**Kick-off: XY ball screw linear stage**

Builders of small dispensing, test and assembly machines keep asking us for a ready-made crossed stage. At present they buy single axes and spend a day squaring them. We will sell an XY ball screw linear stage that bolts down and takes their tool or fixture. Plan for 600 a year.

**Motion.** 200 x 200 mm of travel, 150 mm/s on each axis, commanded in increments of 0.01 mm or finer. The axes are to be square within 0.2 mm over 200 mm.

**Load.** 30 kg payload and 340 N of thrust on each axis. Customers will expect both over the whole area, at the tool face. If either falls short anywhere, say where and by how much.

**Room.** The stage always lies flat. Leads apart, it must stay within 460 x 460 mm at every position, no more than 230 mm to either side of the mounting centre line, and under 170 mm high. Mass is at most 6 kg, so that one person can fit it.

**Interfaces.** The customer's frame is flat, with M4 screws coming up in two rows 30 mm apart, three pairs at 120 mm pitch. Tools fix with four M4 screws on a 30 mm square. The customer's cabinet supplies 36 V DC, holds the drives and sends step and direction signals; no lead may carry more than 3 A continuously. Customers add their own end-of-travel switches on M4 brackets, and need somewhere to fix them.

**Surroundings.** Clean, dry workshops at 15 to 35 °C, inside a guarded machine. Intermittent moves, one shift a day.

**Cost.** The works cost should stay below 450 euros for the complete stage, without drives or supply. Processes and suppliers are open.

---

**What the tool does to the lower axis**

A crossed stage is decided at its lowest guide. It carries everything above it, and every force at the tool reaches it through a lever. With 200 mm of cross travel, 30 kg can sit well over 100 mm to one side. At 340 N, a tool face 120 mm above the guide gives 41 N m. These moments matter far more than the weight.

The strongest answer is a wide lower axis with two rails. At 100 mm spacing, even 49 N m becomes only 490 N up and down per rail. But that axis needs its own base, carriage and plates, and twice the guides. The cost aim points the other way: two identical modules, stacked at right angles on an adapter plate, each with one 12 mm miniature rail and one long block. One extrusion and one set of plates then serve 1,200 modules a year. I have drawn that. It brings a load chart that falls short of the brief, so the lower axis stays open until the change given in the check below is made.

The block's static ratings are 38 N m in roll and 36 N m in yaw and pitch. I allow half: 19 and 18 N m.

**Where the axes cross**

Each module is 396 mm long: a 10 mm end plate, a 320 mm base, a 10 mm motor plate and a 56 mm motor. Centring the upper stroke over the lower screw would cut the overhang to 100 mm, but puts the motor's rear 255.5 mm from the centre line, and only 230 is allowed. A crossing 156 mm from the base's far end would just fit. I put it at 198 mm. The module then reaches 208 mm one way and 188 the other, which leaves at least 22 mm to the limit on either side. The price is a carriage that runs out 167.5 mm from the crossing. There it may carry 11 kg (19 N m / 9.81 / 0.1675 m); at 156 it would have been 15 kg.

**A low, stiff base**

A rail on top of a 25 mm section would raise each module by 11 mm and the stage to 172 mm, over the limit. A flat 15 mm bar is low enough but limp, and the upper base is unsupported over most of its length. So the base is a U, 40 mm wide and 25 high, with the rail sunk in its channel. Slots left out, the two walls raise the bending stiffness about 2.4 times for a fifth more metal.

At 1,200 bases, or 384 m a year, extruding 6063-T6 is the natural process. It gives the slots for the frame's nuts, the switch brackets and the rail's tapped strips without milling. Its thinnest places are the 1.2 mm lips of the side slots and the 1.3 mm walls outside the lower ones. An extruded floor isn't straight enough for a rail, so I mill a seat 1 mm deep. Its flank is the datum for the rail and the bearing block, and the jig for the end dowels is clamped to it.

**Screw and motor**

A 5 mm lead would need 1,800 rpm at 150 mm/s, where a stepper has little torque left. A 10 mm lead needs 900 rpm. The rated thrust then takes 340 N x 0.010 m / (2π x 0.9) = 0.60 N m. A NEMA 23 stepper of 1.2 N m holding torque should still pull about 0.75 N m at that speed on 36 V, an estimate to be tested. A servo with an encoder would notice lost steps, but doesn't fit the cost. The jaw coupling is rated at 3 N m.

The screw is a bought 16 mm one with machined ends and a flanged nut. Its bearings are the delicate point. Between two rigid bearings, 20 K of warming changes the fit by (23 − 12) x 10⁻⁶ x 276.5 x 20 = 0.06 mm, enough to overload small bearings or leave end float. A clamped pair at one end cures that, but adds a threaded journal, a locknut and an adjustment by hand.

Instead I use one angular contact bearing at each end. The far one slides in the end plate, and two disc springs behind it press the screw into the drive bearing with about 410 N. That exceeds the rated thrust, so the drive bearing alone places the screw in both directions. Together the springs are squeezed 0.9 mm on the drawing, and an estimated 0.6 once the frame has given way and the bearings' width tolerance is taken off, so 0.06 mm changes their force by less than a tenth. A shoulder stops the far bearing after 0.3 mm, before the springs go flat at 0.4.

At a stall the motor can push 680 N. With up to 490 N of preload, the drive bearing sees 1,170 N, against about 1,450 N that it can bear. A plain 608 would not do.

**Carrying the thrust into the base**

The bearing block is L-shaped, with its foot in the channel beneath the coupling. At 1,170 N, 32 mm above the rail seat, it must resist 37 N m. Its two M3 screws clamp with about 3.15 kN each, 15 and 5 mm from the toe, and hold over 60 N m. A 4 mm dowel takes the thrust in shear: 1,170 / 12.6 = 93 MPa. The base is the weaker side: chamfers left out, 2.3 mm of the dowel bears on it, at 1,170 / (4 x 2.3) = 127 MPa, against a yield of at least 160.

The plates, block and carriage are milled from 6061-T6. Castings would still need every bore and seat machined, and 1,200 of each a year at most wouldn't repay the dies. The carriage is 55 mm long. With the nut's flange and screw heads it takes 70.2 mm of the 277 mm span, which leaves 200 mm of stroke with 3 mm spare at one end and 3.8 at the other.

**Getting it together, and square**

Each screw needs a straight way for a driver, and that sets the order:

1. Strips, nuts and rail go into the base, then the bearing block. The screw's end will later cover one of the block's screws, so a block can only come out after its screw.
2. On the bench, the carriage is screwed to the guide block through holes that cross the nut's bore. Then the ball screw, nut and bearings go in.
3. This group slides onto the rail. The disc springs and end plate follow, with the carriage run up close so that the nut lines up the far bearing.
4. Coupling, motor plate and motor close the other end. Two screws hold the motor; its pilot centres it.

The adapter is screwed down onto the lower carriage. The upper module is screwed on from below, outside the lower base, so it comes off with four screws. On a wide frame they need an angled key, in the 60 mm below their heads. Dowels bring the axes close to square. Their play lets the fitter set the rest against a master square, to 0.1 mm in 200.

Each motor has four loose leads and a plug. The upper motor's leads lie in a loose hank that pays out as X moves. A cable chain would last longer, but I leave it to the customer, who knows the cable's route.

**Check against the brief**

- Travel 200 x 200 mm: met.
- 150 mm/s: to be tested with the full payload.
- Increments: met with drives set to 1,600 pulses a turn, which give 0.006 mm. That is resolution, not accuracy.
- Squareness 0.2 mm in 200: to be tested; assembly aims at 0.1.
- 30 kg over the whole area: missed. It holds within 64 mm of the crossing, then falls to 19 kg at 100 mm, 14 at 130 and 11 at the far end. Before release, the lower axis must become the wide one after all, on two rails with two blocks each. Its mass, with only 0.7 kg in hand, its length, its cost and a new way to the upper module's screws have to be worked out, since the figures here are for the single rail, which the model still has.
- 340 N: sized for at each screw, with the motor's torque to be tested. Missed at the tool face, where the lower guide allows 157 N along Y, and along X 191 N near the crossing, down to 107 at the far end. These are limits for one load, and one moment, at a time: a push along X at the far end both pitches and yaws the guide, and with the two added only 68 N is left. The wide axis has to cure this too.
- Room: met, at 396 x 396 mm, 208 mm from the centre line at most, and 150 mm high.
- Mass: met by estimate, about 5.3 kg with every piece added up, against 6.
- Frame, tool and switch fixings: met. Six M4 nuts wait under the lower base, in rows 30 mm apart at 120 mm pitch, and four in a side slot of each. The carriage has four M4 threads on a 30 mm square.
- 36 V and 3 A: met with drives set to 3 A rms and reduced to 70 % at rest, where a lead may stand at the peak: 4.24 x 0.7 = 2.97 A.
- 15 to 35 °C: covered by the springs; preload over all tolerances to be tested.
- One-shift duty: to be tested, the loose leads above all. The guides' life at the chart's loads must first be worked out from their dynamic ratings, as half the static ones doesn't show it.
- 450 euros: not costed. The shared modules, single guides, extruded base, steppers and bought screws serve it, but the wide axis gives up the first two.

Some weak spots remain. The motor plate stands 10 mm above the tool face, so a wide fixture must end within 89 mm of the carriage's middle on that side. The preload bows the upper base by an estimated 0.03 mm over the stroke. There are no covers, encoders or buffers: a run into the end at full speed can mark the bearings, so the customer must home on switches and have them stop the drive at both ends, as lost steps go unnoticed. At the 1.5 m/s² reckoned with for the motors, that stop takes 0.15² / (2 x 1.5) = 7.5 mm, and only 3 mm is to spare. The drives need a stop ramp of at least 3.75 m/s²; its load on the lower guide must be worked out before release. Whether a full load then stops in time is to be tested.

design.py (build123d, millimetres) builds the pieces and their assembly, and ends with product, the parts list, where each made piece names the folder of its shop programs. Its other words: bodies: what moves as one, the first standing still; joins: how the copies of a body hold; joints: a tree, each at 0 in the pose drawn; couples: gears, screws, belts and cables; cables: drawn only; order: each copy with the way it comes from, and how far; show: about six seconds of the product at work; stands: false if it is held, hung or bolted down; mounted: what a wall, door or bench holds; carries: the load of its use; yearly: how many are made in a year; spec: the ratings, loads, sizes and flows of such a product; drives: what moves each axis; tools: tool points with their payload; unit: two parts of one bought reducer or screw; tolerances: datums, sizes and fits that matter, by piece. Part 1 of 2:

FILE: design.py
"""XY stage: two open ball screw modules, 40 wide and of 200 stroke, crossed on an adapter plate."""

from math import cos, radians, sin, tan

from build123d import *


# Within a module u runs from the far end of the base to the motor, v across, w up from the underside.
AXIS = 46  # height of the screw
STROKE, OVERRUN = 200, 3
LEAD_IN = 0.3
PITCH = {1.6: 0.35, 2.5: 0.45, 3: 0.5, 4: 0.7}
TAP_DRILL = {2.5: 2.05, 3: 2.5, 4: 3.3}
CLEARANCE = {2.5: 2.9, 3: 3.4, 4: 4.5}
DRILL_ANGLE = 140
REAM_STOCK, REAM_RUNOUT = 0.2, 0.8
TIGHT, EASY = -0.025, 0.02  # on the diameter of a reamed or bored hole
SLOT_TRAVEL = 1  # the second dowel of a pair stands in a slot, so that their pitch needn't agree
END_SLOT_PLAY = 0.1  # lets the end plate swing about its first dowel until its bearing is in line with the nut
SIDE_ROOM = 0.3  # rail and guide block each bear on a datum flank at -v, and stand this clear of the other flank
IN_LINE = 0.04  # diameter of the zone for each bore and dowel that sets the screw's axis

# Base
BASE_L, BASE_W, BASE_H = 320, 40, 25
CHANNEL_W, FLOOR = 28.5, 15
# The rail lies 1 higher than a flat underside of the carriage would need, so that its block stands between shoulders
SEAT = 14  # milled seat for the rail; its flank at -v is the datum for rail, bearing block and dowels
PROFILE_R = 0.4
SIDE_SLOT_W, FOOT_SLOT_V = 18.5, 15
SIDE_SLOT = [(4.3, 1.2), (7.3, 3.7)]  # (width, depth) of each step; takes DIN 562 M4 square nuts
FOOT_SLOT = [(4.3, 1.5), (7.4, 5.5)]  # takes DIN 557 M4 square nuts
RAIL_SLOT = [(4.2, 3.5), (8.6, 6.9), (4.2, 8.2)]  # takes the nut strips
STRIP_W, STRIP_T, STRIP_END = 8, 3, 5  # tapped flat bar under the rail and under the bearing block
BASE_STRIP_W, BASE_STRIP_T, BASE_STRIP_PLAY = 7, 3.5, 0.3  # tapped flat bar in the upper base's foot slots, located by the two plates
PORT_V, PORT_W, PORT_DEPTH = 14, 9.5, 13
DOWEL_D, DOWEL_L, DOWEL_V, DOWEL_W, DOWEL_IN = 4, 10, 7.5, 6, 5  # pressed into the base's ends
SPARE_NUTS, SPARE_NUT_STEP = 4, 7.1
MOUNT_PITCH, MOUNT_PAIRS = 120, 3  # nuts in the lower base for the user's M4 screws

# Miniature guide MGN12H, accuracy class H: height and width within 0.02
GUIDE_ROLL, GUIDE_YAW = 38, 36  # static ratings of one block, N m; pitch is as yaw
RAIL_L, RAIL_W, RAIL_H, RAIL_U = 275, 12, 8, 1
RAIL_HOLES, RAIL_PITCH, RAIL_END, RAIL_GRIP = 11, 25, 20, 3.5
GUIDE_H, GUIDE_W, GUIDE_GAP, GUIDE_HOLES, GUIDE_THREAD = 13, 27, 3, 20, 3.5
GUIDE_BODY, GUIDE_CAP, GUIDE_WIPER = 32.4, 5.3, 1.2
GUIDE_BALL, GUIDE_BALLS, TRACK_V, RETURN_V, TRACK_W = 2.38, 34, 6.35, 10.85, 5.6
CAP_SCREW_D, CAP_SCREW_L, CAP_SCREWS = 1.6, 10, [(-6, 10.8), (6, 10.8)]

# Ball screw 1610, with a nut to DIN 69051 form B
SCREW_D, LEAD, STARTS = 16, 10, 2
GROOVE_R, BALL_CIRCLE_R, NUT_BALL = 1.7, 8.15, 3.175
JOURNAL_D, END_D = 8.009, 7.9  # m5 under the bearings, each against a shoulder, and relieved beyond them
COUPLING_SEAT_D, NECK_D, NECK_L = 6.35, 11.6, 0.6
TAIL_D = 7.6  # runs free inside the disc springs
SHOULDER_BAND = 0.1  # either way on the length between the shoulders, which sets the disc springs
NUT_D, NUT_L, FLANGE_D, FLANGE_T, FLANGE_FLATS, FLANGE_PCD = 28, 47, 48, 10, 40, 38
FLANGE_ANGLES = (-45, 0, 45, 135, 180, 225)
SEAL_D, SEAL_T, SEAL_SCREW_IN, SEAL_SCREW_L, GREASE_ANGLE = 22, 5, 3, 3.5, 22.5
CIRCUITS = [(LEAD * 4 / 3 * k - 35, 120 * k) for k in range(3)]  # (z, angle) of each ball return
INSERT_D, SEAL_DIMPLE = 13, 0.8

# Bearings: bore, outside, width. The screw stands between two of angular contact, their outer rings' deep shoulders turned away from each other.
# The far one slides in its seat, and two disc springs behind it press the screw into the drive bearing with more than the rated thrust.
# So the drive bearing alone places the screw, in both directions, warm or cold: it bears up to 830 N at work, and 1170 N at a stall.
SCREW_BEARING = (8, 22, 7)  # 708A, good for 1450 N along its axis
MOTOR_BEARING = (8, 22, 7)  # 608
SHAFT_HOLE = 9
# Two DIN 2093 disc springs in series press with about 410 N once the frame has given way, and hold the screw in the drive bearing against 370 N or more.
SPRING_D, SPRING_BORE, SPRING_T, SPRING_FREE, SPRING_FITTED = 20, 8.2, 0.7, 1.35, 0.9
SPRING_POCKET_D, SPRING_STOP = SPRING_D + 0.2, 0.3  # an overload moves the far bearing so far, onto a shoulder, before the springs are flat

# Plates
PLATE_T = 10
PLATE_LIFT = 0.3  # the base, not its plates, bears on the user's frame
M4_BORE_D, M4_BORE_DEPTH = 8, 4.5
END_H, END_R = 60, 2
MOTOR_PLATE_W, MOTOR_PLATE_H, MOTOR_PLATE_R, MOTOR_PLATE_HOLE = 60, 76, 3, 22
PILOT_D, PILOT_H, PILOT_DEPTH, MOTOR_HOLES = 38.1, 1.6, 2, 47.14  # NEMA 23
RECESS_D = PILOT_D + 0.07  # takes a pilot of 38.1 +-0.05

# Bearing block
BLOCK_U, BLOCK_W, BLOCK_H, BLOCK_R = 277, 42, 61, 5
FOOT_L, FOOT_W, FOOT_TOP, FOOT_HOLES, M3_BORE_D = 30.5, 27, 24.5, (15.5, 25.5), 6
BLOCK_GAP = 0.4  # only the tongue bears on the base
TONGUE_PLAY = 0.04  # in the rail seat
FOOT_DOWEL_L, FOOT_DOWEL_IN, FOOT_DOWEL_V = 8, 4.6, -9  # carries the screw's thrust into the base
BLOCK_SEAT, RELIEF_D, RELIEF_DEPTH = 6.5, 18.5, 0.5  # the seat's floor touches the outer ring only

# Carriage
CARRIAGE_L, CARRIAGE_W, CARRIAGE_H = 55, 48, 40
TOOL_HOLES, ACCESS_D, FLAG_SPACING, FLAG_Z = 30, 6, 10, 7
TOOL_THREAD, CARRIAGE_GRIP, FLAG_THREAD = 10, 3, 6
FLANGE_THREAD, NUT_BORE_DEPTH, SCREW_WAY_D = 8, 48, 18
NUT_BORE_D = NUT_D + EASY  # H7: it centres the nut's g6 body, and is bored from the guide block's seat
RIB_W, RIB_H = 2, 0.5  # ribs beside the guide block's recess make its shoulders 1.5 high

# Adapter plate
ADAPTER_L, ADAPTER_W, ADAPTER_T, ADAPTER_HOLES = 82, 42, 8, 74
ADAPTER_BORE_DEPTH = 2.5  # for button heads
ADAPTER_DOWEL_L, ADAPTER_DOWEL_IN = 8, 3.5  # into two access holes of the carriage
KEY_L, KEY_IN, KEY_X = 8, 4.5, 35  # two dowels, in a reamed hole and a milled slot of the upper base, set the right angle and the crossing

# Jaw coupling D20 L25
COUPLING_U, COUPLING_D, HUB_L, SPIDER_L = 291.2, 20, 8, 9
JAW_L, JAW_BORE, JAW_ANGLE, COUPLING_TURN = 8.5, 9.4, 45, 45
SLIT_W, CLAMP_X, CLAMP_SEAT, CLAMP_BORE_D = 0.8, 6.6, 2.4, 4.8
SPIDER_CORE, SPIDER_HOLE, SPIDER_T = 9, 4, 8.8
SPIDER_CROWN = 0.1  # each flank of a lobe is this much proud at its middle and shy at its ends

# Stepper, NEMA 23
MOTOR_W, MOTOR_FLANGE, FRONT_CAP, STACK, REAR_CAP = 56.4, 5, 11.5, 33.5, 11
FLUTE_R, SHAFT_D, SHAFT_L, SHAFT_SUNK = 4.3, 8, 21, 2.5
TIE_X, TIE_Y, TIE_SEAT, TIE_L = 25.3, 16, 3.2, 52
STATOR_BORE, YOKE_D, POLES, POLE_W, SHOE_T, AIR_GAP = 35, 49, 8, 6, 1.8, 0.1
ROTOR_TEETH, ROTOR_HALF, MAGNET_T, INSULATOR_T, COIL_T = 50, 15, 2.5, 0.8, 3.4
FRONT_BEARING_Z, REAR_BEARING_Z, CAP_FLOOR, BOARD_Z, LEAD_Z = 1, 46.5, 2, 49.6, 51.4
LEAD_D, LEAD_STEP, PLUG_PITCH = 1.6, 1.8, 2.5
WASHER_T = 1.2  # DIN 7980 M4

# Ratings
PAYLOAD, THRUST, STATIC_SAFETY = 30, 340, 2  # kg, N

X_AT, Y_AT, CROSSING = 122, 169, 198  # u of each carriage's middle, and of the crossing on the upper base

SEAT_W, RECESS_W, SEAT_V = RAIL_W + SIDE_ROOM, GUIDE_W + SIDE_ROOM, SIDE_ROOM / 2  # the rail's seat, the guide block's recess, and the middle of both
TONGUE_W = SEAT_W - TONGUE_PLAY
PLATE_DOWEL_DEPTH = DOWEL_L - DOWEL_IN + 0.5
KEY_DEPTH = KEY_L - KEY_IN + 0.5
FOOT_DOWEL = (BLOCK_U + PLATE_T / 2, FOOT_DOWEL_V)
FOOT_DOWEL_DEPTH = FOOT_DOWEL_L - FOOT_DOWEL_IN + BLOCK_GAP
MOTOR_L = FRONT_CAP + STACK + REAR_CAP
TOOL_FACE = AXIS + CARRIAGE_H / 2
UPPER_Z = TOOL_FACE + ADAPTER_T
SEAT_D = SCREW_BEARING[1] + EASY
END_SEAT = SCREW_BEARING[2] + SPRING_STOP
SPRING_FLOOR = SCREW_BEARING[2] + 2 * SPRING_FITTED
GUIDE_SEAT = SEAT + GUIDE_H - AXIS  # the floor of the carriage's recess, from the screw's axis
ACCESS_DEPTH = CARRIAGE_H / 2 - GUIDE_SEAT - CARRIAGE_GRIP
SHOULDER_U = BLOCK_U + BLOCK_SEAT - SCREW_BEARING[2]
STRIP_Z = FLOOR - SEAT - RAIL_SLOT[0][1]  # the strips' top, from the rail seat
MOTOR_U = BASE_L + PLATE_T
RAIL_HOLE_X = [RAIL_END + RAIL_PITCH * k for k in range(RAIL_HOLES)]
PORTS = [(side * PORT_V, PORT_W - AXIS) for side in (-1, 1)]
DOWELS = [(side * DOWEL_V, DOWEL_W - AXIS) for side in (-1, 1)]
ADAPTER_DOWELS = [(side * GUIDE_HOLES / 2, side * GUIDE_HOLES / 2) for side in (-1, 1)]
KEYS = [(side * KEY_X, 0) for side in (-1, 1)]
KEY_HOLE, KEY_SLOT = [(CROSSING + x, y) for x, y in KEYS]
BASE_SCREW_U = [CROSSING + side * ADAPTER_HOLES / 2 for side in (-1, 1)]
CUT = Mode.SUBTRACT
ON_FLOOR = (Align.CENTER, Align.CENTER, Align.MIN)
UPRIGHT = (Align.CENTER, Align.MIN)
FLIP = Rot(180, 0, 0)


def corners(dx, dy):
    return [(sx * dx / 2, sy * dy / 2) for sx, sy in ((-1, -1), (1, -1), (1, 1), (-1, 1))]


def polar(r, angle):
    return r * cos(radians(angle)), r * sin(radians(angle))


TIES = corners(2 * TIE_X, 2 * TIE_Y)
FLANGE_HOLES = [polar(FLANGE_PCD / 2, angle) for angle in FLANGE_ANGLES]


def along(u, v=0, w=AXIS):
    """A place in a module with x across, y up and z toward the motor."""
    return Plane((u, v, w), x_dir=(0, 1, 0), z_dir=(1, 0, 0)).location


ENDS = [along(0) * FLIP * Rot(0, 0, 180), along(BASE_L)]  # z points out of the base


def turned(points):
    """A solid of revolution about z from (radius, z) corners."""
    with BuildPart() as solid:
        with BuildSketch(Plane.XZ):
            Polygon(*points, align=None)
        revolve(axis=Axis.Z)
    return solid.part


def stepped_hole(*steps, lead=LEAD_IN, point=False):
    """The room of a hole down from z = 0: a lead-in, (diameter, depth) steps, and a drill's point."""
    mouth = steps[0][0] / 2
    outline, depth = [(0, 0), (mouth + lead, 0)] if lead else [(0, 0)], lead
    for d, bottom in steps:
        outline += [(d / 2, -depth), (d / 2, -bottom)]
        depth = bottom
    tip = steps[-1][0] / 2 / tan(radians(DRILL_ANGLE / 2)) if point else 0
    return turned([*outline, (0, -depth - tip)])


def core_depth(d, thread):
    return thread + round(1.5 * PITCH[d] + 0.1, 1)


def tapped_hole(d, thread):
    return stepped_hole((d, thread), (TAP_DRILL[d], core_depth(d, thread)), lead=0.2, point=True)


def dowel_hole(d, fit, depth):
    return stepped_hole((d + fit, depth), (d - REAM_STOCK, depth + REAM_RUNOUT), point=True)


def dowel_slot(depth, play=EASY):
    """The room of a slot along x, down from z = 0, that guides a dowel by its two flanks."""
    with BuildPart() as slot:
        with BuildSketch():
            SlotCenterToCenter(SLOT_TRAVEL, DOWEL_D + play + 2 * LEAD_IN)
        extrude(amount=LEAD_IN, both=True)
        chamfer(slot.edges().group_by(Axis.Z)[0], LEAD_IN)
        with BuildSketch():
            SlotCenterToCenter(SLOT_TRAVEL, DOWEL_D + play)
        extrude(amount=-depth)
    return slot.part


def counterbore(through, depth=M4_BORE_DEPTH):
    return stepped_hole((M4_BORE_D, depth), (CLEARANCE[4], through), lead=0.2)


def plate_outline(width, bottom, top, radius):
    """An upright plate about the screw's axis, with round top corners."""
    with BuildSketch() as outline:
        with Locations((0, bottom - AXIS)):
            Rectangle(width, top - bottom, align=UPRIGHT)
        fillet(outline.vertices().group_by(Axis.Y)[-1], radius)
    return outline.sketch


def t_slot(steps):
    """A slot's section, from its mouth at the origin toward +y."""
    with BuildSketch() as slot:
        for (width, bottom), top in zip(steps, [0] + [depth for _, depth in steps]):
            with Locations((0, top)):
                Rectangle(width, bottom - top, align=UPRIGHT)
    return slot.sketch


def base_section():
    """The extruded section, with v as x and w as y."""
    with BuildSketch() as section:
        Rectangle(BASE_W, BASE_H, align=UPRIGHT)
        with Locations((0, FLOOR)):
            Rectangle(CHANNEL_W, BASE_H, align=UPRIGHT, mode=CUT)
            add(t_slot(RAIL_SLOT), rotation=180, mode=CUT)
        for side in (-1, 1):
            with Locations((side * BASE_W / 2, SIDE_SLOT_W)):
                add(t_slot(SIDE_SLOT), rotation=side * 90, mode=CUT)
            with Locations((side * FOOT_SLOT_V, 0)):
                add(t_slot(FOOT_SLOT), mode=CUT)
        fillet(section.vertices(), PROFILE_R)
        with Locations(*[(v, w + AXIS) for v, w in PORTS]):
            Circle(TAP_DRILL[4] / 2, mode=CUT)
    return section.sketch


def make_base():
    with BuildPart() as base:
        extrude(Plane.YZ * base_section(), BASE_L, dir=(1, 0, 0))
        with BuildSketch(Plane.YZ):
            with Locations((SEAT_V, SEAT)):
                Rectangle(SEAT_W, FLOOR - SEAT, align=UPRIGHT)
            with Locations((SEAT_V, FLOOR - LEAD_IN)):
                Polygon((-SEAT_W / 2, 0), (SEAT_W / 2, 0), (SEAT_W / 2 + LEAD_IN, LEAD_IN), (-SEAT_W / 2 - LEAD_IN, LEAD_IN), align=None)
        extrude(amount=BASE_L, mode=CUT)
        with Locations((*FOOT_DOWEL, FLOOR)):
            add(dowel_hole(DOWEL_D, EASY, FOOT_DOWEL_DEPTH), mode=CUT)
        with Locations(Pos(KEY_HOLE) * FLIP):
            add(dowel_hole(DOWEL_D, EASY, KEY_DEPTH), mode=CUT)
        with Locations(Pos(KEY_SLOT) * FLIP):
            add(dowel_slot(KEY_DEPTH), mode=CUT)
        for end in ENDS:
            with Locations(*[end * Pos(port) for port in PORTS]):
                add(stepped_hole((4, PORT_DEPTH), lead=0.2), mode=CUT)
            with Locations(*[end * Pos(dowel) for dowel in DOWELS]):
                add(stepped_hole((DOWEL_D + TIGHT, DOWEL_IN), point=True), mode=CUT)
    return base.part


def nut_strip(size, holes, start, end, width, thickness):
    """Flat bar from x = start to end whose top lies at z = 0, tapped at each x of holes."""
    with BuildPart() as strip:
        with Locations(((start + end) / 2, 0, -thickness / 2)):
            Box(end - start, width, thickness)
        with Locations(*[(x, 0, 0) for x in holes]):
            add(stepped_hole((size, thickness), lead=0.2), mode=CUT)
    return strip.part


RAIL_STRIP, FOOT_STRIP = [(3, holes, holes[0] - STRIP_END, holes[-1] + STRIP_END, STRIP_W, STRIP_T) for holes in (RAIL_HOLE_X, FOOT_HOLES)]
BASE_STRIP = (4, BASE_SCREW_U, BASE_STRIP_PLAY, BASE_L - BASE_STRIP_PLAY, BASE_STRIP_W, BASE_STRIP_T)


def make_rail_strip():
    return nut_strip(*RAIL_STRIP)


def make_foot_strip():
    return nut_strip(*FOOT_STRIP)


def make_base_strip():
    return nut_strip(*BASE_STRIP)


def make_end_plate():
    with BuildPart() as plate:
        extrude(plate_outline(BASE_W, PLATE_LIFT, END_H, END_R), -PLATE_T)
        add(stepped_hole((SEAT_D, END_SEAT), (SHAFT_HOLE, PLATE_T)), mode=CUT)
        with Locations((0, 0, -END_SEAT)):  # the pocket's lead-in lifts the springs off the screw's tail
            add(stepped_hole((SPRING_POCKET_D, SPRING_FLOOR - END_SEAT)), mode=CUT)
        with Locations(DOWELS[0]):
            add(dowel_hole(DOWEL_D, EASY, PLATE_DOWEL_DEPTH), mode=CUT)
        with Locations(DOWELS[1]):
            add(dowel_slot(PLATE_DOWEL_DEPTH, END_SLOT_PLAY), mode=CUT)
        with Locations(*[Pos(*port, -PLATE_T) * FLIP for port in PORTS]):
            add(counterbore(PLATE_T), mode=CUT)
    return plate.part


def make_motor_plate():
    with BuildPart() as plate:
        extrude(plate_outline(MOTOR_PLATE_W, PLATE_LIFT, MOTOR_PLATE_H, MOTOR_PLATE_R), PLATE_T)
        with Locations((0, 0, PLATE_T)):
            add(stepped_hole((RECESS_D, PILOT_DEPTH), (MOTOR_PLATE_HOLE, PLATE_T)), mode=CUT)  # NEMA 23 pilot
            with Locations(*corners(MOTOR_HOLES, MOTOR_HOLES)):
                add(stepped_hole((4, PLATE_T), lead=0.2), mode=CUT)
            with Locations(*PORTS):
                add(counterbore(PLATE_T), mode=CUT)
        with Locations(Pos(DOWELS[0]) * FLIP):
            add(dowel_hole(DOWEL_D, EASY, PLATE_DOWEL_DEPTH), mode=CUT)
        with Locations(Pos(DOWELS[1]) * FLIP):
            add(dowel_slot(PLATE_DOWEL_DEPTH), mode=CUT)
    return plate.part


def make_bearing_block():
    with BuildPart() as block:
        extrude(plate_outline(BLOCK_W, BASE_H + BLOCK_GAP, BLOCK_H, BLOCK_R), PLATE_T)
        with BuildSketch() as foot:
            with Locations((0, FLOOR + BLOCK_GAP - AXIS)):
                Rectangle(FOOT_W, FOOT_TOP - FLOOR - BLOCK_GAP, align=UPRIGHT)
            with Locations((SEAT_V, SEAT - AXIS)):
                Rectangle(TONGUE_W, FOOT_TOP - SEAT, align=UPRIGHT)  # tongue for the rail seat
            chamfer(foot.vertices().group_by(Axis.Y)[0], LEAD_IN)
        extrude(amount=FOOT_L)
        with BuildSketch():
            with Locations((0, FOOT_TOP - AXIS)):
                Rectangle(FOOT_W, BLOCK_R, align=UPRIGHT)
        extrude(amount=PLATE_T)
        with Locations(FLIP):
            add(stepped_hole((SEAT_D, BLOCK_SEAT), (RELIEF_D, BLOCK_SEAT + RELIEF_DEPTH), (SHAFT_HOLE, PLATE_T)), mode=CUT)
        with Locations(Pos(FOOT_DOWEL_V, FLOOR + BLOCK_GAP - AXIS, PLATE_T / 2) * Rot(90, 0, 0)):
            add(dowel_hole(DOWEL_D, TIGHT, FOOT_DOWEL_IN), mode=CUT)
        with Locations(*[Pos(0, FOOT_TOP - AXIS, z) * Rot(-90, 0, 0) for z in FOOT_HOLES]):
            add(stepped_hole((M3_BORE_D, FOOT_TOP - SEAT - RAIL_GRIP), (CLEARANCE[3], FOOT_TOP - SEAT), lead=0.2), mode=CUT)
    return block.part


def make_carriage():
    with BuildPart() as carriage:
        Box(CARRIAGE_L, CARRIAGE_W, CARRIAGE_H)
        with BuildSketch(Plane.XY.offset(-CARRIAGE_H / 2)):
            with GridLocations(0, GUIDE_W + RIB_W, 1, 2):
                Rectangle(CARRIAGE_L, RIB_W)
        extrude(amount=-RIB_H)
        with BuildSketch(Plane.XY.offset(GUIDE_SEAT)):
            with Locations((0, SEAT_V)):
                Rectangle(CARRIAGE_L, RECESS_W)
        extrude(amount=-GUIDE_H, mode=CUT)
        with Locations((0, 0, CARRIAGE_H / 2)):
            with Locations(*corners(TOOL_HOLES, TOOL_HOLES)):
                add(tapped_hole(4, TOOL_THREAD), mode=CUT)
            with Locations(*corners(GUIDE_HOLES, GUIDE_HOLES)):  # MGN12H pattern; an M3 head has more room here than its shank below
                add(stepped_hole((ACCESS_D + EASY, ACCESS_DEPTH), (CLEARANCE[3], CARRIAGE_H)), mode=CUT)
        with Locations(along(CARRIAGE_L / 2, 0, 0)):  # DIN 69051 nut, 16 mm
            add(stepped_hole((NUT_BORE_D, NUT_BORE_DEPTH), (SCREW_WAY_D, CARRIAGE_L), lead=0.5), mode=CUT)
            with Locations(*FLANGE_HOLES):
                add(tapped_hole(4, FLANGE_THREAD), mode=CUT)
        with Locations(*[Pos(x, y, FLAG_Z) * Rot(90 if y < 0 else -90, 0, 0) for x, y in corners(FLAG_SPACING, CARRIAGE_W)]):
            add(tapped_hole(3, FLAG_THREAD), mode=CUT)
    return carriage.part


def make_adapter_plate():
    with BuildPart() as plate:
        Box(ADAPTER_L, ADAPTER_W, ADAPTER_T, align=ON_FLOOR)
        with Locations((0, 0, ADAPTER_T)):
            with Locations(*corners(TOOL_HOLES, TOOL_HOLES)):
                add(counterbore(ADAPTER_T, ADAPTER_BORE_DEPTH), mode=CUT)
            with Locations(*corners(ADAPTER_HOLES, 2 * FOOT_SLOT_V)):
                add(stepped_hole((CLEARANCE[4], ADAPTER_T), lead=0.2), mode=CUT)
            with Locations(*KEYS):
                add(dowel_hole(DOWEL_D, TIGHT, KEY_IN), mode=CUT)
        with Locations(*[Pos(dowel) * FLIP for dowel in ADAPTER_DOWELS]):
            add(dowel_hole(ACCESS_D, TIGHT, ADAPTER_DOWEL_IN), mode=CUT)
    return plate.part


def sectors(count, start, angle, outer):
    """Wedges of a disc, the first centred on start."""
    with BuildSketch() as wedges:
        with PolarLocations(0, count, start):
            Polygon((0, 0), polar(outer, -angle / 2), polar(outer, angle / 2), align=None)
        Circle(outer / 2, mode=Mode.INTERSECT)
    return wedges.sketch


# Bought: the jaw coupling.
def hub(bore):
    with BuildPart() as part:
        Cylinder(COUPLING_D / 2, HUB_L, align=ON_FLOOR)
        chamfer(part.edges().sort_by(Axis.Z)[0], LEAD_IN)
        with BuildSketch(Plane.XY.offset(HUB_L)):
            add(sectors(2, 90, JAW_ANGLE, COUPLING_D))
            Circle(JAW_BORE / 2, mode=CUT)
        extrude(amount=JAW_L)
        with Locations(FLIP):
            add(stepped_hole((bore, HUB_L)), mode=CUT)
        with Locations((COUPLING_D / 2, 0, 0)):
            Box(COUPLING_D, SLIT_W, HUB_L, align=ON_FLOOR, mode=CUT)
        with Locations(Pos(CLAMP_X, COUPLING_D / 2, HUB_L / 2) * Rot(-90, 0, 0)):
            add(stepped_hole((CLAMP_BORE_D, COUPLING_D / 2 - CLAMP_SEAT), (CLEARANCE[2.5], COUPLING_D / 2), (2.5, COUPLING_D), lead=0), mode=CUT)
    return part.part


def make_screw_hub():
    return hub(COUPLING_SEAT_D)


def make_motor_hub():
    return hub(SHAFT_D)


def spider_section(inset):
    with BuildSketch() as section:
        Circle(COUPLING_D / 2 - 0.1 - inset)
        with PolarLocations(0, 4, JAW_ANGLE):
            with Locations((-inset / sin(radians(JAW_ANGLE / 2)), 0)):
                Polygon((0, 0), polar(COUPLING_D, -JAW_ANGLE / 2), polar(COUPLING_D, JAW_ANGLE / 2), align=None, mode=CUT)
        Circle(SPIDER_CORE / 2 - inset)
    return section.sketch


def make_spider():
    """The lobes are crowned, and are squeezed between the jaws."""
    with BuildPart() as spider:
        loft([spider_section(-SPIDER_CROWN), Plane.XY.offset(SPIDER_T / 2) * spider_section(SPIDER_CROWN)], ruled=True)
        Cone(SPIDER_HOLE / 2, SPIDER_HOLE / 2 + SPIDER_CROWN, SPIDER_T / 2, align=ON_FLOOR, mode=CUT)
        mirror(about=Plane.XY)
    return spider.part


def ring(bore, outside, width):
    with BuildPart() as part:
        with BuildSketch():
            Circle(outside / 2)
            Circle(bore / 2, mode=CUT)
        extrude(amount=width)
    return part.part


# Bought: the disc spring, as it is pressed when fitted. Its outer rim stands on z = 0.
def make_disc_spring():
    return turned([(SPRING_D / 2, 0), (SPRING_D / 2, SPRING_T), (SPRING_BORE / 2, SPRING_FITTED), (SPRING_BORE / 2, SPRING_FITTED - SPRING_T)])


# Bought: the linear guide. Its pieces stand on the rail's underside.
def make_rail():
    with BuildPart() as rail:
        with BuildSketch(Plane.YZ) as section:
            Rectangle(RAIL_W, RAIL_H, align=UPRIGHT)
            chamfer(section.vertices(), LEAD_IN)
            with Locations((-TRACK_V, TRACK_W), (TRACK_V, TRACK_W)):
                Circle(GUIDE_BALL / 2 + 0.03, mode=CUT)
        extrude(amount=RAIL_L)
        with Locations(*[(x, 0, RAIL_H) for x in RAIL_HOLE_X]):
            add(stepped_hole((M3_BORE_D, RAIL_H - RAIL_GRIP), (3.5, RAIL_H), lead=0), mode=CUT)
    return rail.part


def guide_section(inset, play):
    with BuildSketch(Plane.YZ) as section:
        with Locations((0, GUIDE_GAP)):
            Rectangle(GUIDE_W - 2 * inset, GUIDE_H - GUIDE_GAP - inset, align=UPRIGHT)
        chamfer(section.vertices(), 0.4)
        Rectangle(RAIL_W + 2 * play, RAIL_H + play, align=UPRIGHT, mode=CUT)
        with Locations(*CAP_SCREWS):
            Circle(CAP_SCREW_D / 2, mode=CUT)
    return section.sketch


def make_guide_block():
    with BuildPart() as block:
        extrude(guide_section(0, 0.6), GUIDE_BODY / 2, both=True)
        with Locations(*[along(0, side * v, TRACK_W) for side in (-1, 1) for v in (TRACK_V, RETURN_V)]):
            Cylinder(GUIDE_BALL / 2 + 0.03, GUIDE_BODY, mode=CUT)
        with Locations(*[(x, y, GUIDE_H) for x, y in corners(GUIDE_HOLES, GUIDE_HOLES)]):
            Hole(1.5, GUIDE_THREAD + 0.5)
    return block.part


def make_guide_cap():
    with BuildPart() as cap:
        extrude(guide_section(0.2, 0.6), GUIDE_CAP)
        with Locations(*[(0, side * (TRACK_V + RETURN_V) / 2, TRACK_W) for side in (-1, 1)]):
            Torus((RETURN_V - TRACK_V) / 2, GUIDE_BALL / 2 + 0.06, mode=CUT)
    return cap.part


def make_guide_wiper():
    with BuildPart() as wiper:
        extrude(guide_section(0.2, 0.05), GUIDE_WIPER)
    return wiper.part


def make_guide_balls():
    with BuildSketch() as track:
        SlotCenterToCenter(GUIDE_BODY, RETURN_V - TRACK_V)
    with BuildPart() as balls:
        with Locations(*[track.wire().position_at(k / GUIDE_BALLS) for k in range(GUIDE_BALLS)]):
            Sphere(GUIDE_BALL / 2)
    return balls.part


# Bought: the ball screw with its ends machined, and its nut, whose origin is the seat of the flange.
def make_ball_screw():
    r, tail, free, seat = JOURNAL_D / 2, TAIL_D / 2, END_D / 2, (COUPLING_SEAT_D - 0.01) / 2
    start, end, width = 0.2 - PLATE_T, COUPLING_U + HUB_L - 0.2, SCREW_BEARING[2]
    with BuildPart() as turn:
        with BuildLine() as path:
            Helix(LEAD, LEAD, BALL_CIRCLE_R)
        with BuildSketch(Plane.XZ):
            with Locations((BALL_CIRCLE_R, 0)):
                Ellipse(GROOVE_R, GROOVE_R * 1.02)
        sweep(path=path.line, is_frenet=True)
    with BuildPart() as screw:
        with Locations((0, 0, NECK_L)):
            Cylinder(SCREW_D / 2, SHOULDER_U - 2 * NECK_L, align=ON_FLOOR, rotation=(0, 0, 90))
        with Locations(*[(0, 0, k * LEAD / STARTS) for k in range(-STARTS, int(SHOULDER_U / LEAD * STARTS) + 2)]):
            add(turn.part, mode=CUT, clean=False)
        add(turned([(0, start), (tail - LEAD_IN, start), (tail, start + LEAD_IN), (tail, -width), (r, LEAD_IN - width), (r, 0), (NECK_D / 2, 0),
                    (NECK_D / 2, SHOULDER_U), (r, SHOULDER_U), (r, SHOULDER_U + width), (free, SHOULDER_U + width + LEAD_IN), (free, COUPLING_U - LEAD_IN),
                    (free - LEAD_IN, COUPLING_U), (seat, COUPLING_U), (seat, end - LEAD_IN), (seat - LEAD_IN, end), (0, end)]))
    return screw.part


def circuit_centres():
    """One ball circuit: 300 degrees along the groove, then up over the lands and back; the return lies on +x."""
    loaded = [(*polar(BALL_CIRCLE_R, 30 + 300 * k / 14), LEAD * (30 + 300 * k / 14) / 360 - LEAD / 2) for k in range(15)]
    rise = [(-26, 9.7, 1.9), (-8.5, 9.8, 0.95), (8.5, 9.8, -0.95), (26, 9.7, -1.9)]  # angle, radius, z
    return loaded + [(*polar(r, angle), z) for angle, r, z in rise]


def ball_chain(d):
    with BuildPart() as balls:
        with Locations(*circuit_centres()):
            Sphere(d / 2)
    return balls.part


def make_nut_balls():
    return ball_chain(NUT_BALL)


def make_return_insert():
    with BuildPart() as insert:
        with BuildSketch(Plane.YZ):
            Circle(INSERT_D / 2)
        extrude(amount=NUT_D)
        Cylinder(NUT_D / 2 - 0.2, NUT_D, mode=Mode.INTERSECT)
        Cylinder(SCREW_D / 2 + 0.4, NUT_D, mode=CUT)
        add(ball_chain(NUT_BALL + 0.1), mode=CUT)
    return insert.part


CIRCUIT_PLACES = [Pos(0, 0, z) * Rot(0, 0, angle) for z, angle in CIRCUITS]
SEAL_PLACES = [Pos(0, 0, SEAL_T - NUT_L) * FLIP, Pos(0, 0, FLANGE_T - SEAL_T)]
SEAL_SCREW_PLACES = [Rot(0, 0, angle) * Pos(SEAL_D / 2 - SEAL_DIMPLE, 0, z) * Rot(0, 90, 0)
                     for angle, z in ((90, FLANGE_T - SEAL_SCREW_IN), (270, FLANGE_T - SEAL_SCREW_IN), (90, SEAL_SCREW_IN - NUT_L))]


def make_ball_nut():
    with BuildPart() as nut:
        r, seal, bore = NUT_D / 2 - 0.01, SEAL_D / 2, SCREW_D / 2 + 0.3
        add(turned([(seal, -NUT_L), (r - 0.5, -NUT_L), (r, 0.5 - NUT_L), (r, 0), (FLANGE_D / 2 - 0.5, 0), (FLANGE_D / 2, 0.5), (FLANGE_D / 2, FLANGE_T - 0.5),
                    (FLANGE_D / 2 - 0.5, FLANGE_T), (seal, FLANGE_T), (seal, FLANGE_T - SEAL_T), (bore, FLANGE_T - SEAL_T), (bore, SEAL_T - NUT_L), (seal, SEAL_T - NUT_L)]))
        Box(2 * FLANGE_D, FLANGE_FLATS, 4 * NUT_L, mode=Mode.INTERSECT)
        with Locations(*[(x, y, 0) for x, y in FLANGE_HOLES]):
            Cylinder(2.75, FLANGE_T, align=ON_FLOOR, mode=CUT)
        with Locations(Rot(0, 0, GREASE_ANGLE) * Pos(FLANGE_D / 2, 0, FLANGE_T / 2) * Rot(0, 90, 0)):
            add(stepped_hole((6, 7), (2, FLANGE_D / 2 - SCREW_D / 2), lead=0), mode=CUT)  # M6 grease port
        with Locations(*SEAL_SCREW_PLACES):
            Cylinder(1.5, FLANGE_D / 4, align=ON_FLOOR, mode=CUT)
        with Locations(*[place * Rot(0, 90, 0) for place in CIRCUIT_PLACES]):
            Cylinder(INSERT_D / 2, NUT_D, align=ON_FLOOR, mode=CUT)
        with Locations(*CIRCUIT_PLACES):
            add(ball_chain(NUT_BALL + 0.1), mode=CUT)
    return nut.part


def make_nut_seal():
    with BuildPart() as seal:
        with BuildSketch():
            Circle(SEAL_D / 2)
            Circle(SCREW_D / 2 + 0.1, mode=CUT)
            with PolarLocations(SEAL_D / 2, 44, 180 / 44):
                Rectangle(0.8, 0.8, rotation=45, mode=CUT)
        extrude(amount=SEAL_T)
        with Locations(*[Pos(0, 0, SEAL_T - FLANGE_T) * place for place in SEAL_SCREW_PLACES[:2]]):
            Cylinder(1.5, 2 * SEAL_DIMPLE, align=ON_FLOOR, mode=CUT)
    return seal.part


def make_seal_screw():
    with BuildPart() as screw:
        Cylinder(1.5, SEAL_SCREW_L, align=ON_FLOOR)
        with BuildSketch(Plane.XY.offset(SEAL_SCREW_L)):
            RegularPolygon(0.75, 6, major_radius=False)
        extrude(amount=-1.2, mode=CUT)
    return screw.part


def inner_ring(bore, outside, width):
    section = (outside - bore) / 2
    with BuildPart() as part:
        add(ring(bore, bore + 0.55 * section, width))
        with Locations((0, 0, width / 2)):
            Torus((bore + outside) / 4, 0.28 * section + 0.03, mode=CUT)
    return part.part


def outer_ring(bore, outside, width):
    section, r = (outside - bore) / 2, outside / 2
    land, lip = r - 0.26 * section, bore / 2 + 0.275 * section + 0.15
    with BuildPart() as part:
        add(turned([(land, 0), (r - 0.3, 0), (r, 0.3), (r, width - 0.3), (r - 0.3, width), (land, width), (land, width - 0.25), (lip, width - 0.25),
                    (lip, width - 0.55), (land, width - 0.55), (land, 0.55), (lip, 0.55), (lip, 0.25), (land, 0.25)]))
        with Locations((0, 0, width / 2)):
            with PolarLocations((bore + outside) / 4, 9, 20):
                Sphere(0.28 * section, rotation=(0, 0, 180))
    return part.part


# Bought: the stepper. z = 0 is its mounting face, and the shaft points to -z.
def motor_section():
    with BuildSketch() as section:
        Rectangle(MOTOR_W, MOTOR_W)
        with PolarLocations(0, 4):
            with Locations((MOTOR_HOLES / 2 - FLUTE_R, MOTOR_HOLES / 2 - FLUTE_R)):
                RectangleRounded(20, 20, FLUTE_R, align=(Align.MIN, Align.MIN), mode=CUT)
        fillet([v for v in section.vertices() if max(abs(v.X), abs(v.Y)) > MOTOR_W / 2 - 0.01], 1.8)
        with Locations(*TIES):
            Circle(1.5, mode=CUT)
    return section.sketch


def make_motor_front_cap():
    with BuildPart() as cap:
        extrude(motor_section(), FRONT_CAP)
        with BuildSketch():
            RectangleRounded(MOTOR_W, MOTOR_W, 4)
            with Locations(*corners(MOTOR_HOLES, MOTOR_HOLES)):
                Circle(2.5, mode=CUT)
        extrude(amount=MOTOR_FLANGE)
        with Locations(FLIP):
            Cylinder(PILOT_D / 2, PILOT_H, align=ON_FLOOR)
        chamfer(cap.edges().sort_by(Axis.Z)[0], LEAD_IN)
        with Locations(*[Pos(tie) * FLIP for tie in TIES]):
            add(stepped_hole((7, TIE_SEAT), (3, FRONT_CAP), lead=0), mode=CUT)
        with Locations((0, 0, FRONT_CAP)):
            add(stepped_hole((YOKE_D + 0.4, FRONT_CAP - MOTOR_FLANGE - 1), lead=0), mode=CUT)
        Cylinder(13, FRONT_BEARING_Z + MOTOR_BEARING[2], align=ON_FLOOR)
        with Locations((0, 0, FRONT_CAP)):
            add(stepped_hole((MOTOR_BEARING[1], FRONT_CAP - FRONT_BEARING_Z), (16, FRONT_CAP - 0.4), (9.5, FRONT_CAP + PILOT_H), lead=0), mode=CUT)
    return cap.part


def make_motor_rear_cap():
    with BuildPart() as cap:
        extrude(motor_section(), REAR_CAP)
        chamfer(cap.faces().sort_by(Axis.Z)[-1].outer_wire().edges(), 0.4)
        with BuildSketch():
            Circle(YOKE_D / 2 + 0.2)
            Circle(13, mode=CUT)
        extrude(amount=REAR_CAP - CAP_FLOOR, mode=CUT)
        with Locations(FLIP):
            add(stepped_hole((MOTOR_BEARING[1], REAR_CAP - 1.8), (9.5, REAR_CAP), lead=0), mode=CUT)
        chamfer(cap.faces().sort_by(Axis.Z)[-1].inner_wires().sort_by(SortBy.LENGTH)[-1].edges(), 0.4)
        with Locations((0, -MOTOR_W / 2, LEAD_Z - FRONT_CAP - STACK)):
            Box(9, 10, 4, mode=CUT)
    return cap.part


def pole_section():
    with BuildSketch() as poles:
        add(sectors(POLES, 180 / POLES, 40, STATOR_BORE + 2 * SHOE_T))
        with PolarLocations(YOKE_D / 4, POLES, 180 / POLES):
            Rectangle(YOKE_D / 2 + 0.4, POLE_W)
        Circle(STATOR_BORE / 2, mode=CUT)
    return poles.sketch


def make_motor_stator():
    with BuildPart() as stator:
        with BuildSketch():
            add(motor_section())
            Circle(YOKE_D / 2, mode=CUT)
            add(pole_section())
            for tooth in range(-2, 3):
                with PolarLocations(STATOR_BORE / 2, POLES, 180 / POLES + tooth * 360 / ROTOR_TEETH):
                    Rectangle(1.4, 1.1, mode=CUT)
        extrude(amount=STACK)
    return stator.part


def make_motor_insulator():
    with BuildPart() as insulator:
        with BuildSketch():
            add(pole_section())
            Circle(YOKE_D / 2, mode=Mode.INTERSECT)
        extrude(amount=INSULATOR_T)
        add(ring(YOKE_D - 0.8, YOKE_D + 0.3, BOARD_Z - FRONT_CAP - STACK))
    return insulator.part


def make_motor_coil():
    with BuildPart() as coil:
        with BuildSketch(Plane.YZ.offset(STATOR_BORE / 2 + SHOE_T + 0.3)):
            RectangleRounded(POLE_W + 2 * COIL_T, STACK + 2 * (INSULATOR_T + COIL_T), COIL_T)
            Rectangle(POLE_W, STACK + 2 * INSULATOR_T, mode=CUT)
        extrude(amount=COIL_T)
    return coil.part


def make_motor_board():
    with BuildPart() as board:
        with BuildSketch():
            add(sectors(1, -90, 60, YOKE_D + 0.2))
            Circle(STATOR_BORE / 2, mode=CUT)
        extrude(amount=LEAD_Z - LEAD_D / 2 - BOARD_Z)
    return board.part


def make_motor_grommet():
    with BuildPart() as grommet:
        with BuildSketch(Plane.XZ):
            Rectangle(9, 4)
            with GridLocations(LEAD_STEP, 0, 4, 1):
                Circle(LEAD_D / 2 + 0.02, mode=CUT)
        extrude(amount=4)
    return grommet.part


def make_motor_shaft():
    r, front, end = SHAFT_D / 2, FRONT_BEARING_Z + MOTOR_BEARING[2], MOTOR_L - SHAFT_SUNK
    with BuildPart() as shaft:
        add(turned([(0, -SHAFT_L), (r - 0.4, -SHAFT_L), (r, 0.4 - SHAFT_L), (r, front), (r + 1, front), (r + 1, REAR_BEARING_Z), (r, REAR_BEARING_Z),
                    (r, end - 0.4), (r - 0.4, end), (0, end)]))
        with Locations(Rot(0, 0, COUPLING_TURN - 90) * Pos(r, 0, -SHAFT_L)):  # the flat lies opposite the hub's slit
            Box(1, SHAFT_D, 15, align=ON_FLOOR, mode=CUT)
    return shaft.part


def make_motor_rotor():
    r = STATOR_BORE / 2 - AIR_GAP
    with BuildPart() as half:
        with BuildSketch():
            Circle(r)
            Circle(SHAFT_D / 2 + 1, mode=CUT)
            with PolarLocations(r, ROTOR_TEETH):
                Rectangle(2, 1.2, mode=CUT)
        extrude(amount=ROTOR_HALF)
    return half.part


def make_motor_tie_screw():
    with BuildPart() as screw:
        add(turned([(0, 2.4), (1.6, 2.4), (2.4, 1.9), (2.8, 1.1), (2.8, 0), (1.5, 0), (1.5, 0.4 - TIE_L), (1.1, -TIE_L), (0, -TIE_L)]))
        with Locations((0, 0, 2.4)):
            Box(3, 0.7, 3, mode=CUT)
            Box(0.7, 3, 3, mode=CUT)
    return screw.part


def make_plug():
    """Four-way XH housing; the leads enter at z = 0."""
    with BuildPart() as plug:
        Box(12.3, 4.1, 7.5, align=ON_FLOOR)
        with Locations((0, 0.4, 0)):
            Box(13.2, 4.9, 1, align=ON_FLOOR)
        with Locations(*[(x, 2.3, 0) for x in (-4.2, 4.2)]):
            Box(0.9, 1, 6, align=ON_FLOOR)  # keys
        with GridLocations(PLUG_PITCH, 0, 4, 1):
            Box(1.9, 2.6, 3, align=ON_FLOOR, mode=CUT)
            with Locations((0, 0, 4.5)):
                Box(0.9, 0.9, 3, align=ON_FLOOR, mode=CUT)
            with Locations((0, -2, 3.6)):
                Box(1.1, 1, 2.6, align=ON_FLOOR, mode=CUT)
    return plug.part


# Bought: fasteners
def cap_screw(d, length, washer=0):
    """ISO 4762; with a captive spring washer, the origin is the washer's underside."""
    head, key = {1.6: (3, 1.5), 2.5: (4.5, 2), 3: (5.5, 2.5), 4: (7, 3)}[d]
    r, top, tip = head / 2, washer + d, washer - length
    under = [(r, washer + 0.2), (r - 0.4, washer), (r, washer - 0.2), (r, 0)] if washer else [(r, 0)]
    with BuildPart() as screw:
        add(turned([(0, top), (0.9 * r, top), (r, top - 0.1 * d), *under, (d / 2, 0), (d / 2, tip + 0.12 * d), (0.38 * d, tip), (0, tip)]))
        with BuildSketch(Plane.XY.offset(top)):
            RegularPolygon(key / 2, 6, major_radius=False)
        extrude(amount=-0.55 * d, mode=CUT)
    return screw.part


def button_screw(length):
    """ISO 7380, M4."""
    with BuildPart() as screw:
        with BuildSketch(Plane.XZ):
            with BuildLine():
                Polyline((1.6, 2.2), (0, 2.2), (0, -length), (1.52, -length), (2, 0.48 - length), (2, 0), (3.8, 0), (3.8, 0.4))
                RadiusArc((3.8, 0.4), (1.6, 2.2), -4.6)
            make_face()
        revolve(axis=Axis.Z)
        with BuildSketch(Plane.XY.offset(2.2)):
            RegularPolygon(1.25, 6, major_radius=False)
        extrude(amount=-1.4, mode=CUT)
    return screw.part


def dowel(d, length):
    c = d / 10
    return turned([(0, 0), (d / 2 - c, 0), (d / 2, c), (d / 2, length - c), (d / 2 - c, length), (0, length)])


SQUARE_NUT_W, SQUARE_NUT_T = 7, {"DIN 557": 3.2, "DIN 562": 2.2}  # M4


def square_nut(standard):
    with BuildPart() as nut:
        with BuildSketch():
            RectangleRounded(SQUARE_NUT_W, SQUARE_NUT_W, 0.5)
            Circle(2, mode=CUT)
        extrude(amount=SQUARE_NUT_T[standard])
    return nut.part

# Places. The X module lies along y with its motor toward -y; the Y module lies across it with its motor toward +x.
LOWER = Rot(0, 0, -90) * Pos(-X_AT, 0, 0)
UPPER = Pos(-CROSSING, 0, UPPER_Z)
MODULES = [LOWER, UPPER]
RAILS = [LOWER * Pos(RAIL_U + RAIL_L, 0, SEAT) * Rot(0, 0, 180), UPPER * Pos(RAIL_U, 0, SEAT)]
RAIL_SEATS = [[place * Pos(x, 0, 0) for x in RAIL_HOLE_X] for place in RAILS]
FOOT_SEATS = [[m * Pos(BLOCK_U + z, 0, SEAT) for z in FOOT_HOLES] for m in MODULES]
CARRIAGES = [LOWER * Pos(X_AT, 0, AXIS), UPPER * Pos(Y_AT, 0, AXIS)]
GUIDES = [place * Pos(0, 0, SEAT - AXIS) for place in CARRIAGES]
NUTS = [place * along(CARRIAGE_L / 2, 0, 0) * Rot(0, 0, turn) for place, turn in zip(CARRIAGES, (0, 180))]
SCREWS = [m * along(0) * Rot(0, 0, 180 - (u + CARRIAGE_L / 2) * 360 / LEAD) for m, u in zip(MODULES, (X_AT, Y_AT))]
COUPLINGS = [m * along(COUPLING_U) * Rot(0, 0, COUPLING_TURN) for m in MODULES]
MOTOR_HUBS = [place * Pos(0, 0, 2 * HUB_L + SPIDER_L) * Rot(0, 0, 90) * FLIP for place in COUPLINGS]
MOTORS = [m * along(MOTOR_U) for m in MODULES]
ADAPTER = Pos(0, 0, TOOL_FACE)
CLAMP = Pos(CLAMP_X, CLAMP_SEAT, HUB_L / 2) * Rot(-90, 0, 0)
ROTOR_Z = FRONT_CAP + (STACK - MAGNET_T) / 2
SPARE_NUT_PLACES = [m * Pos(first + k * SPARE_NUT_STEP, SIDE_SLOT[0][1] - BASE_W / 2, SIDE_SLOT_W - (SIDE_SLOT[1][0] - SQUARE_NUT_W) / 2) * Rot(-90, 0, 0)
                    for m, first in ((LOWER, 4), (UPPER, BASE_L - 4 - (SPARE_NUTS - 1) * SPARE_NUT_STEP)) for k in range(SPARE_NUTS)]
MOUNT_NUT_PLACES = [LOWER * Pos(BASE_L / 2 + (k - (MOUNT_PAIRS - 1) / 2) * MOUNT_PITCH, side * FOOT_SLOT_V, FOOT_SLOT[0][1]) for k in range(MOUNT_PAIRS) for side in (-1, 1)]
PLUGS = [Pos(-20, -440, 2.05) * Rot(90, 0, 0), Pos(178, -42, 38)]

if __name__ == "__main__":
    base, end_plate, motor_plate, bearing_block = make_base(), make_end_plate(), make_motor_plate(), make_bearing_block()
    carriage, rail_strip, foot_strip, base_strip = make_carriage(), make_rail_strip(), make_foot_strip(), make_base_strip()
    screw_hub, motor_hub, spider, disc_spring = make_screw_hub(), make_motor_hub(), make_spider(), make_disc_spring()
    rail, guide_block, guide_cap, guide_wiper, guide_balls = make_rail(), make_guide_block(), make_guide_cap(), make_guide_wiper(), make_guide_balls()
    ball_screw, ball_nut, nut_balls, insert, seal, seal_screw = make_ball_screw(), make_ball_nut(), make_nut_balls(), make_return_insert(), make_nut_seal(), make_seal_screw()
    screw_inner, screw_outer, motor_inner, motor_outer = (half(*sizes) for sizes in (SCREW_BEARING, MOTOR_BEARING) for half in (inner_ring, outer_ring))
    front_cap, rear_cap, stator, insulator, coil = make_motor_front_cap(), make_motor_rear_cap(), make_motor_stator(), make_motor_insulator(), make_motor_coil()
    board, grommet, shaft, rotor, tie_screw = make_motor_board(), make_motor_grommet(), make_motor_shaft(), make_motor_rotor(), make_motor_tie_screw()
    magnet, wave_washer, plug = ring(SHAFT_D + 2, STATOR_BORE - 4, MAGNET_T), ring(16, 21.6, 0.7), make_plug()
    m2_5x8, m3x6, m3x10, m4x16, button_m4x14 = cap_screw(2.5, 8), cap_screw(3, 6), cap_screw(3, 10), cap_screw(4, 16), button_screw(14)
    sems_m4x14, sems_m4x18, full_nut, thin_nut = cap_screw(4, 14, WASHER_T), cap_screw(4, 18, WASHER_T), square_nut("DIN 557"), square_nut("DIN 562")
    guide_screw = cap_screw(CAP_SCREW_D, CAP_SCREW_L)
    plate_dowel, foot_dowel, adapter_dowel, key_dowel = dowel(DOWEL_D, DOWEL_L), dowel(DOWEL_D, FOOT_DOWEL_L), dowel(ACCESS_D, ADAPTER_DOWEL_L), dowel(DOWEL_D, KEY_L)
    assembly = Compound(children=[
        *[m * base for m in MODULES],  # Base
        *[m * along(0) * end_plate for m in MODULES],  # End plate
        *[m * along(BASE_L) * motor_plate for m in MODULES],  # Motor plate
        *[m * along(BLOCK_U) * bearing_block for m in MODULES],  # Bearing block
        *[c * carriage for c in CARRIAGES],  # Carriage
        ADAPTER * make_adapter_plate(),  # Adapter plate-1
        *[c * screw_hub for c in COUPLINGS],  # Screw hub
        *[h * motor_hub for h in MOTOR_HUBS],  # Motor hub
        *[c * Pos(0, 0, HUB_L + SPIDER_L / 2) * Rot(0, 0, JAW_ANGLE) * spider for c in COUPLINGS],  # Spider
        *[m * seat * disc_spring for m in MODULES for seat in (along(-SCREW_BEARING[2]) * FLIP, along(-SPRING_FLOOR))],  # Disc spring
        *[place * Pos(0, 0, STRIP_Z) * rail_strip for place in RAILS],  # Rail strip
        *[m * Pos(BLOCK_U, 0, SEAT + STRIP_Z) * foot_strip for m in MODULES],  # Foot strip
        *[UPPER * Pos(0, side * FOOT_SLOT_V, FOOT_SLOT[0][1]) * FLIP * base_strip for side in (-1, 1)],  # Base strip
        *[place * rail for place in RAILS],  # Rail
        *[g * guide_block for g in GUIDES],  # Guide block
        *[g * Rot(0, 0, turn) * Pos(GUIDE_BODY / 2, 0, 0) * guide_cap for g in GUIDES for turn in (0, 180)],  # Guide cap
        *[g * Rot(0, 0, turn) * Pos(GUIDE_BODY / 2 + GUIDE_CAP, 0, 0) * guide_wiper for g in GUIDES for turn in (0, 180)],  # Guide wiper
        *[g * Pos(0, side * (TRACK_V + RETURN_V) / 2, TRACK_W) * guide_balls for g in GUIDES for side in (-1, 1)],  # Guide balls
        *[g * Rot(0, 0, turn) * along(GUIDE_BODY / 2 + GUIDE_CAP + GUIDE_WIPER, v, w) * guide_screw for g in GUIDES for turn in (0, 180) for v, w in CAP_SCREWS],  # Guide screw
        *[s * ball_screw for s in SCREWS],  # Ball screw
        *[n * ball_nut for n in NUTS],  # Ball nut
        *[n * place * nut_balls for n in NUTS for place in CIRCUIT_PLACES],  # Nut balls
        *[n * place * insert for n in NUTS for place in CIRCUIT_PLACES],  # Return insert
        *[n * place * seal for n in NUTS for place in SEAL_PLACES],  # Nut seal
        *[n * place * seal_screw for n in NUTS for place in SEAL_SCREW_PLACES],  # Seal screw
        *[m * along(SHOULDER_U) * screw_inner for m in MODULES],  # Drive bearing inner
        *[m * along(SHOULDER_U) * screw_outer for m in MODULES],  # Drive bearing outer
        *[m * along(-SCREW_BEARING[2]) * screw_inner for m in MODULES],  # End bearing inner
        *[m * along(-SCREW_BEARING[2]) * screw_outer for m in MODULES],  # End bearing outer
        *[m * front_cap for m in MOTORS],  # Motor front cap
        *[m * Pos(0, 0, FRONT_CAP) * stator for m in MOTORS],  # Motor stator
        *[m * Pos(0, 0, FRONT_CAP + STACK) * rear_cap for m in MOTORS],  # Motor rear cap
        *[m * end * insulator for m in MOTORS for end in (Pos(0, 0, FRONT_CAP) * FLIP, Pos(0, 0, FRONT_CAP + STACK))],  # Motor insulator
        *[m * Pos(0, 0, FRONT_CAP + STACK / 2) * Rot(0, 0, (k + 0.5) * 360 / POLES) * coil for m in MOTORS for k in range(POLES)],  # Motor coil
        *[m * Pos(0, 0, BOARD_Z) * board for m in MOTORS],  # Motor board
        *[m * Pos(0, -YOKE_D / 2 - 0.5, LEAD_Z) * grommet for m in MOTORS],  # Motor grommet
        *[m * Pos(*tie, TIE_SEAT) * FLIP * tie_screw for m in MOTORS for tie in TIES],  # Motor tie screw
        *[m * Pos(0, 0, REAR_BEARING_Z + MOTOR_BEARING[2]) * wave_washer for m in MOTORS],  # Motor wave washer
        *[m * Pos(0, 0, z) * motor_outer for m in MOTORS for z in (FRONT_BEARING_Z, REAR_BEARING_Z)],  # Motor bearing outer
        *[m * Pos(0, 0, z) * motor_inner for m in MOTORS for z in (FRONT_BEARING_Z, REAR_BEARING_Z)],  # Motor bearing inner
        *[m * shaft for m in MOTORS],  # Motor shaft
        *[m * Pos(0, 0, z) * Rot(0, 0, turn) * rotor for m in MOTORS for z, turn in ((ROTOR_Z - ROTOR_HALF, 0), (ROTOR_Z + MAGNET_T, 180 / ROTOR_TEETH))],  # Motor rotor
        *[m * Pos(0, 0, ROTOR_Z) * magnet for m in MOTORS],  # Motor magnet
        *[place * plug for place in PLUGS],  # Plug
        *[seat * Pos(0, 0, RAIL_GRIP) * m3x10 for seats in RAIL_SEATS for seat in seats],  # Rail screw
        *[seat * Pos(0, 0, RAIL_GRIP) * m3x10 for seats in FOOT_SEATS for seat in seats],  # Foot screw
        *[place * thin_nut for place in SPARE_NUT_PLACES],  # Sensor nut
        *[place * full_nut for place in MOUNT_NUT_PLACES],  # Mounting nut
        *[m * end * Pos(*port, PLATE_T - M4_BORE_DEPTH) * m4x16 for m in MODULES for end in ENDS for port in PORTS],  # Plate screw
        *[m * end * Pos(*pin, -DOWEL_IN) * plate_dowel for m in MODULES for end in ENDS for pin in DOWELS],  # Plate dowel
        *[m * Pos(*FOOT_DOWEL, FLOOR + BLOCK_GAP + FOOT_DOWEL_IN - FOOT_DOWEL_L) * foot_dowel for m in MODULES],  # Foot dowel
        *[c * Pos(x, y, GUIDE_SEAT + CARRIAGE_GRIP) * m3x6 for c in CARRIAGES for x, y in corners(GUIDE_HOLES, GUIDE_HOLES)],  # Carriage screw
        *[n * Pos(x, y, FLANGE_T) * sems_m4x18 for n in NUTS for x, y in FLANGE_HOLES],  # Flange screw
        *[m * Pos(x, y, MOTOR_FLANGE) * sems_m4x14 for m in MOTORS for x, y in corners(MOTOR_HOLES, MOTOR_HOLES) if y > 0],  # Motor screw
        *[place * CLAMP * m2_5x8 for pair in zip(COUPLINGS, MOTOR_HUBS) for place in pair],  # Clamp screw
        *[ADAPTER * Pos(x, y, ADAPTER_T - ADAPTER_BORE_DEPTH) * button_m4x14 for x, y in corners(TOOL_HOLES, TOOL_HOLES)],  # Adapter screw
        *[ADAPTER * Pos(x, y, ADAPTER_DOWEL_IN - ADAPTER_DOWEL_L) * adapter_dowel for x, y in ADAPTER_DOWELS],  # Adapter dowel
        *[ADAPTER * Pos(x, y, ADAPTER_T - KEY_IN) * key_dowel for x, y in KEYS],  # Key dowel
        *[ADAPTER * Pos(x, y, 0) * FLIP * sems_m4x14 for x, y in corners(ADAPTER_HOLES, 2 * FOOT_SLOT_V)],  # Base screw
    ])


def numbered(name, first, count=1):
    return [f"{name}-{first + k}" for k in range(count)]


def of(module, counts):
    """The copies that belong to module 0 (X) or 1 (Y)."""
    return [copy for name, count in counts.items() for copy in numbered(name, module * count + 1, count)]


def point(place, *at):
    return [round(c, 3) for c in (place * Pos(*at)).position]


def way(place, *direction):
    return [round(c, 3) for c in (place * Pos(*direction)).position - place.position]


GUIDE = {"Guide block": 1, "Guide cap": 2, "Guide wiper": 2, "Guide balls": 2, "Guide screw": 4}
NUT = {"Ball nut": 1, "Nut balls": 3, "Return insert": 3, "Nut seal": 2, "Seal screw": 3}
MOTOR_CASE = {"Motor front cap": 1, "Motor stator": 1, "Motor rear cap": 1, "Motor insulator": 2, "Motor coil": POLES, "Motor board": 1, "Motor grommet": 1,
              "Motor tie screw": 4, "Motor wave washer": 1, "Motor bearing outer": 2}
MOTOR_ROTOR = {"Motor shaft": 1, "Motor rotor": 2, "Motor magnet": 1, "Motor bearing inner": 2}
STANDING = {"Base": 1, "End plate": 1, "Motor plate": 1, "Bearing block": 1, "Rail": 1, "Rail strip": 1, "Foot strip": 1, "Drive bearing outer": 1, "End bearing outer": 1,
            "Disc spring": 2, "Rail screw": RAIL_HOLES, "Foot screw": 2, "Sensor nut": SPARE_NUTS, "Plate screw": 4, "Plate dowel": 4, "Foot dowel": 1, "Motor screw": 2, **MOTOR_CASE}
TURNING = {"Ball screw": 1, "Drive bearing inner": 1, "End bearing inner": 1, "Screw hub": 1, "Spider": 1, "Motor hub": 1, "Clamp screw": 2, **MOTOR_ROTOR}
SLIDING = {"Carriage": 1, "Carriage screw": 4, "Flange screw": 6, **GUIDE, **NUT}
CROSS = ["Adapter plate-1", *of(0, {"Adapter screw": 4, "Adapter dowel": 2, "Key dowel": 2, "Base screw": 4, "Base strip": 2})]
MOUNT_NUTS = of(0, {"Mounting nut": len(MOUNT_NUT_PLACES)})
AXES = [("X", "frame", "saddle", X_AT), ("Y", "saddle", "carriage", Y_AT)]
FIRST_U = OVERRUN + CARRIAGE_L / 2
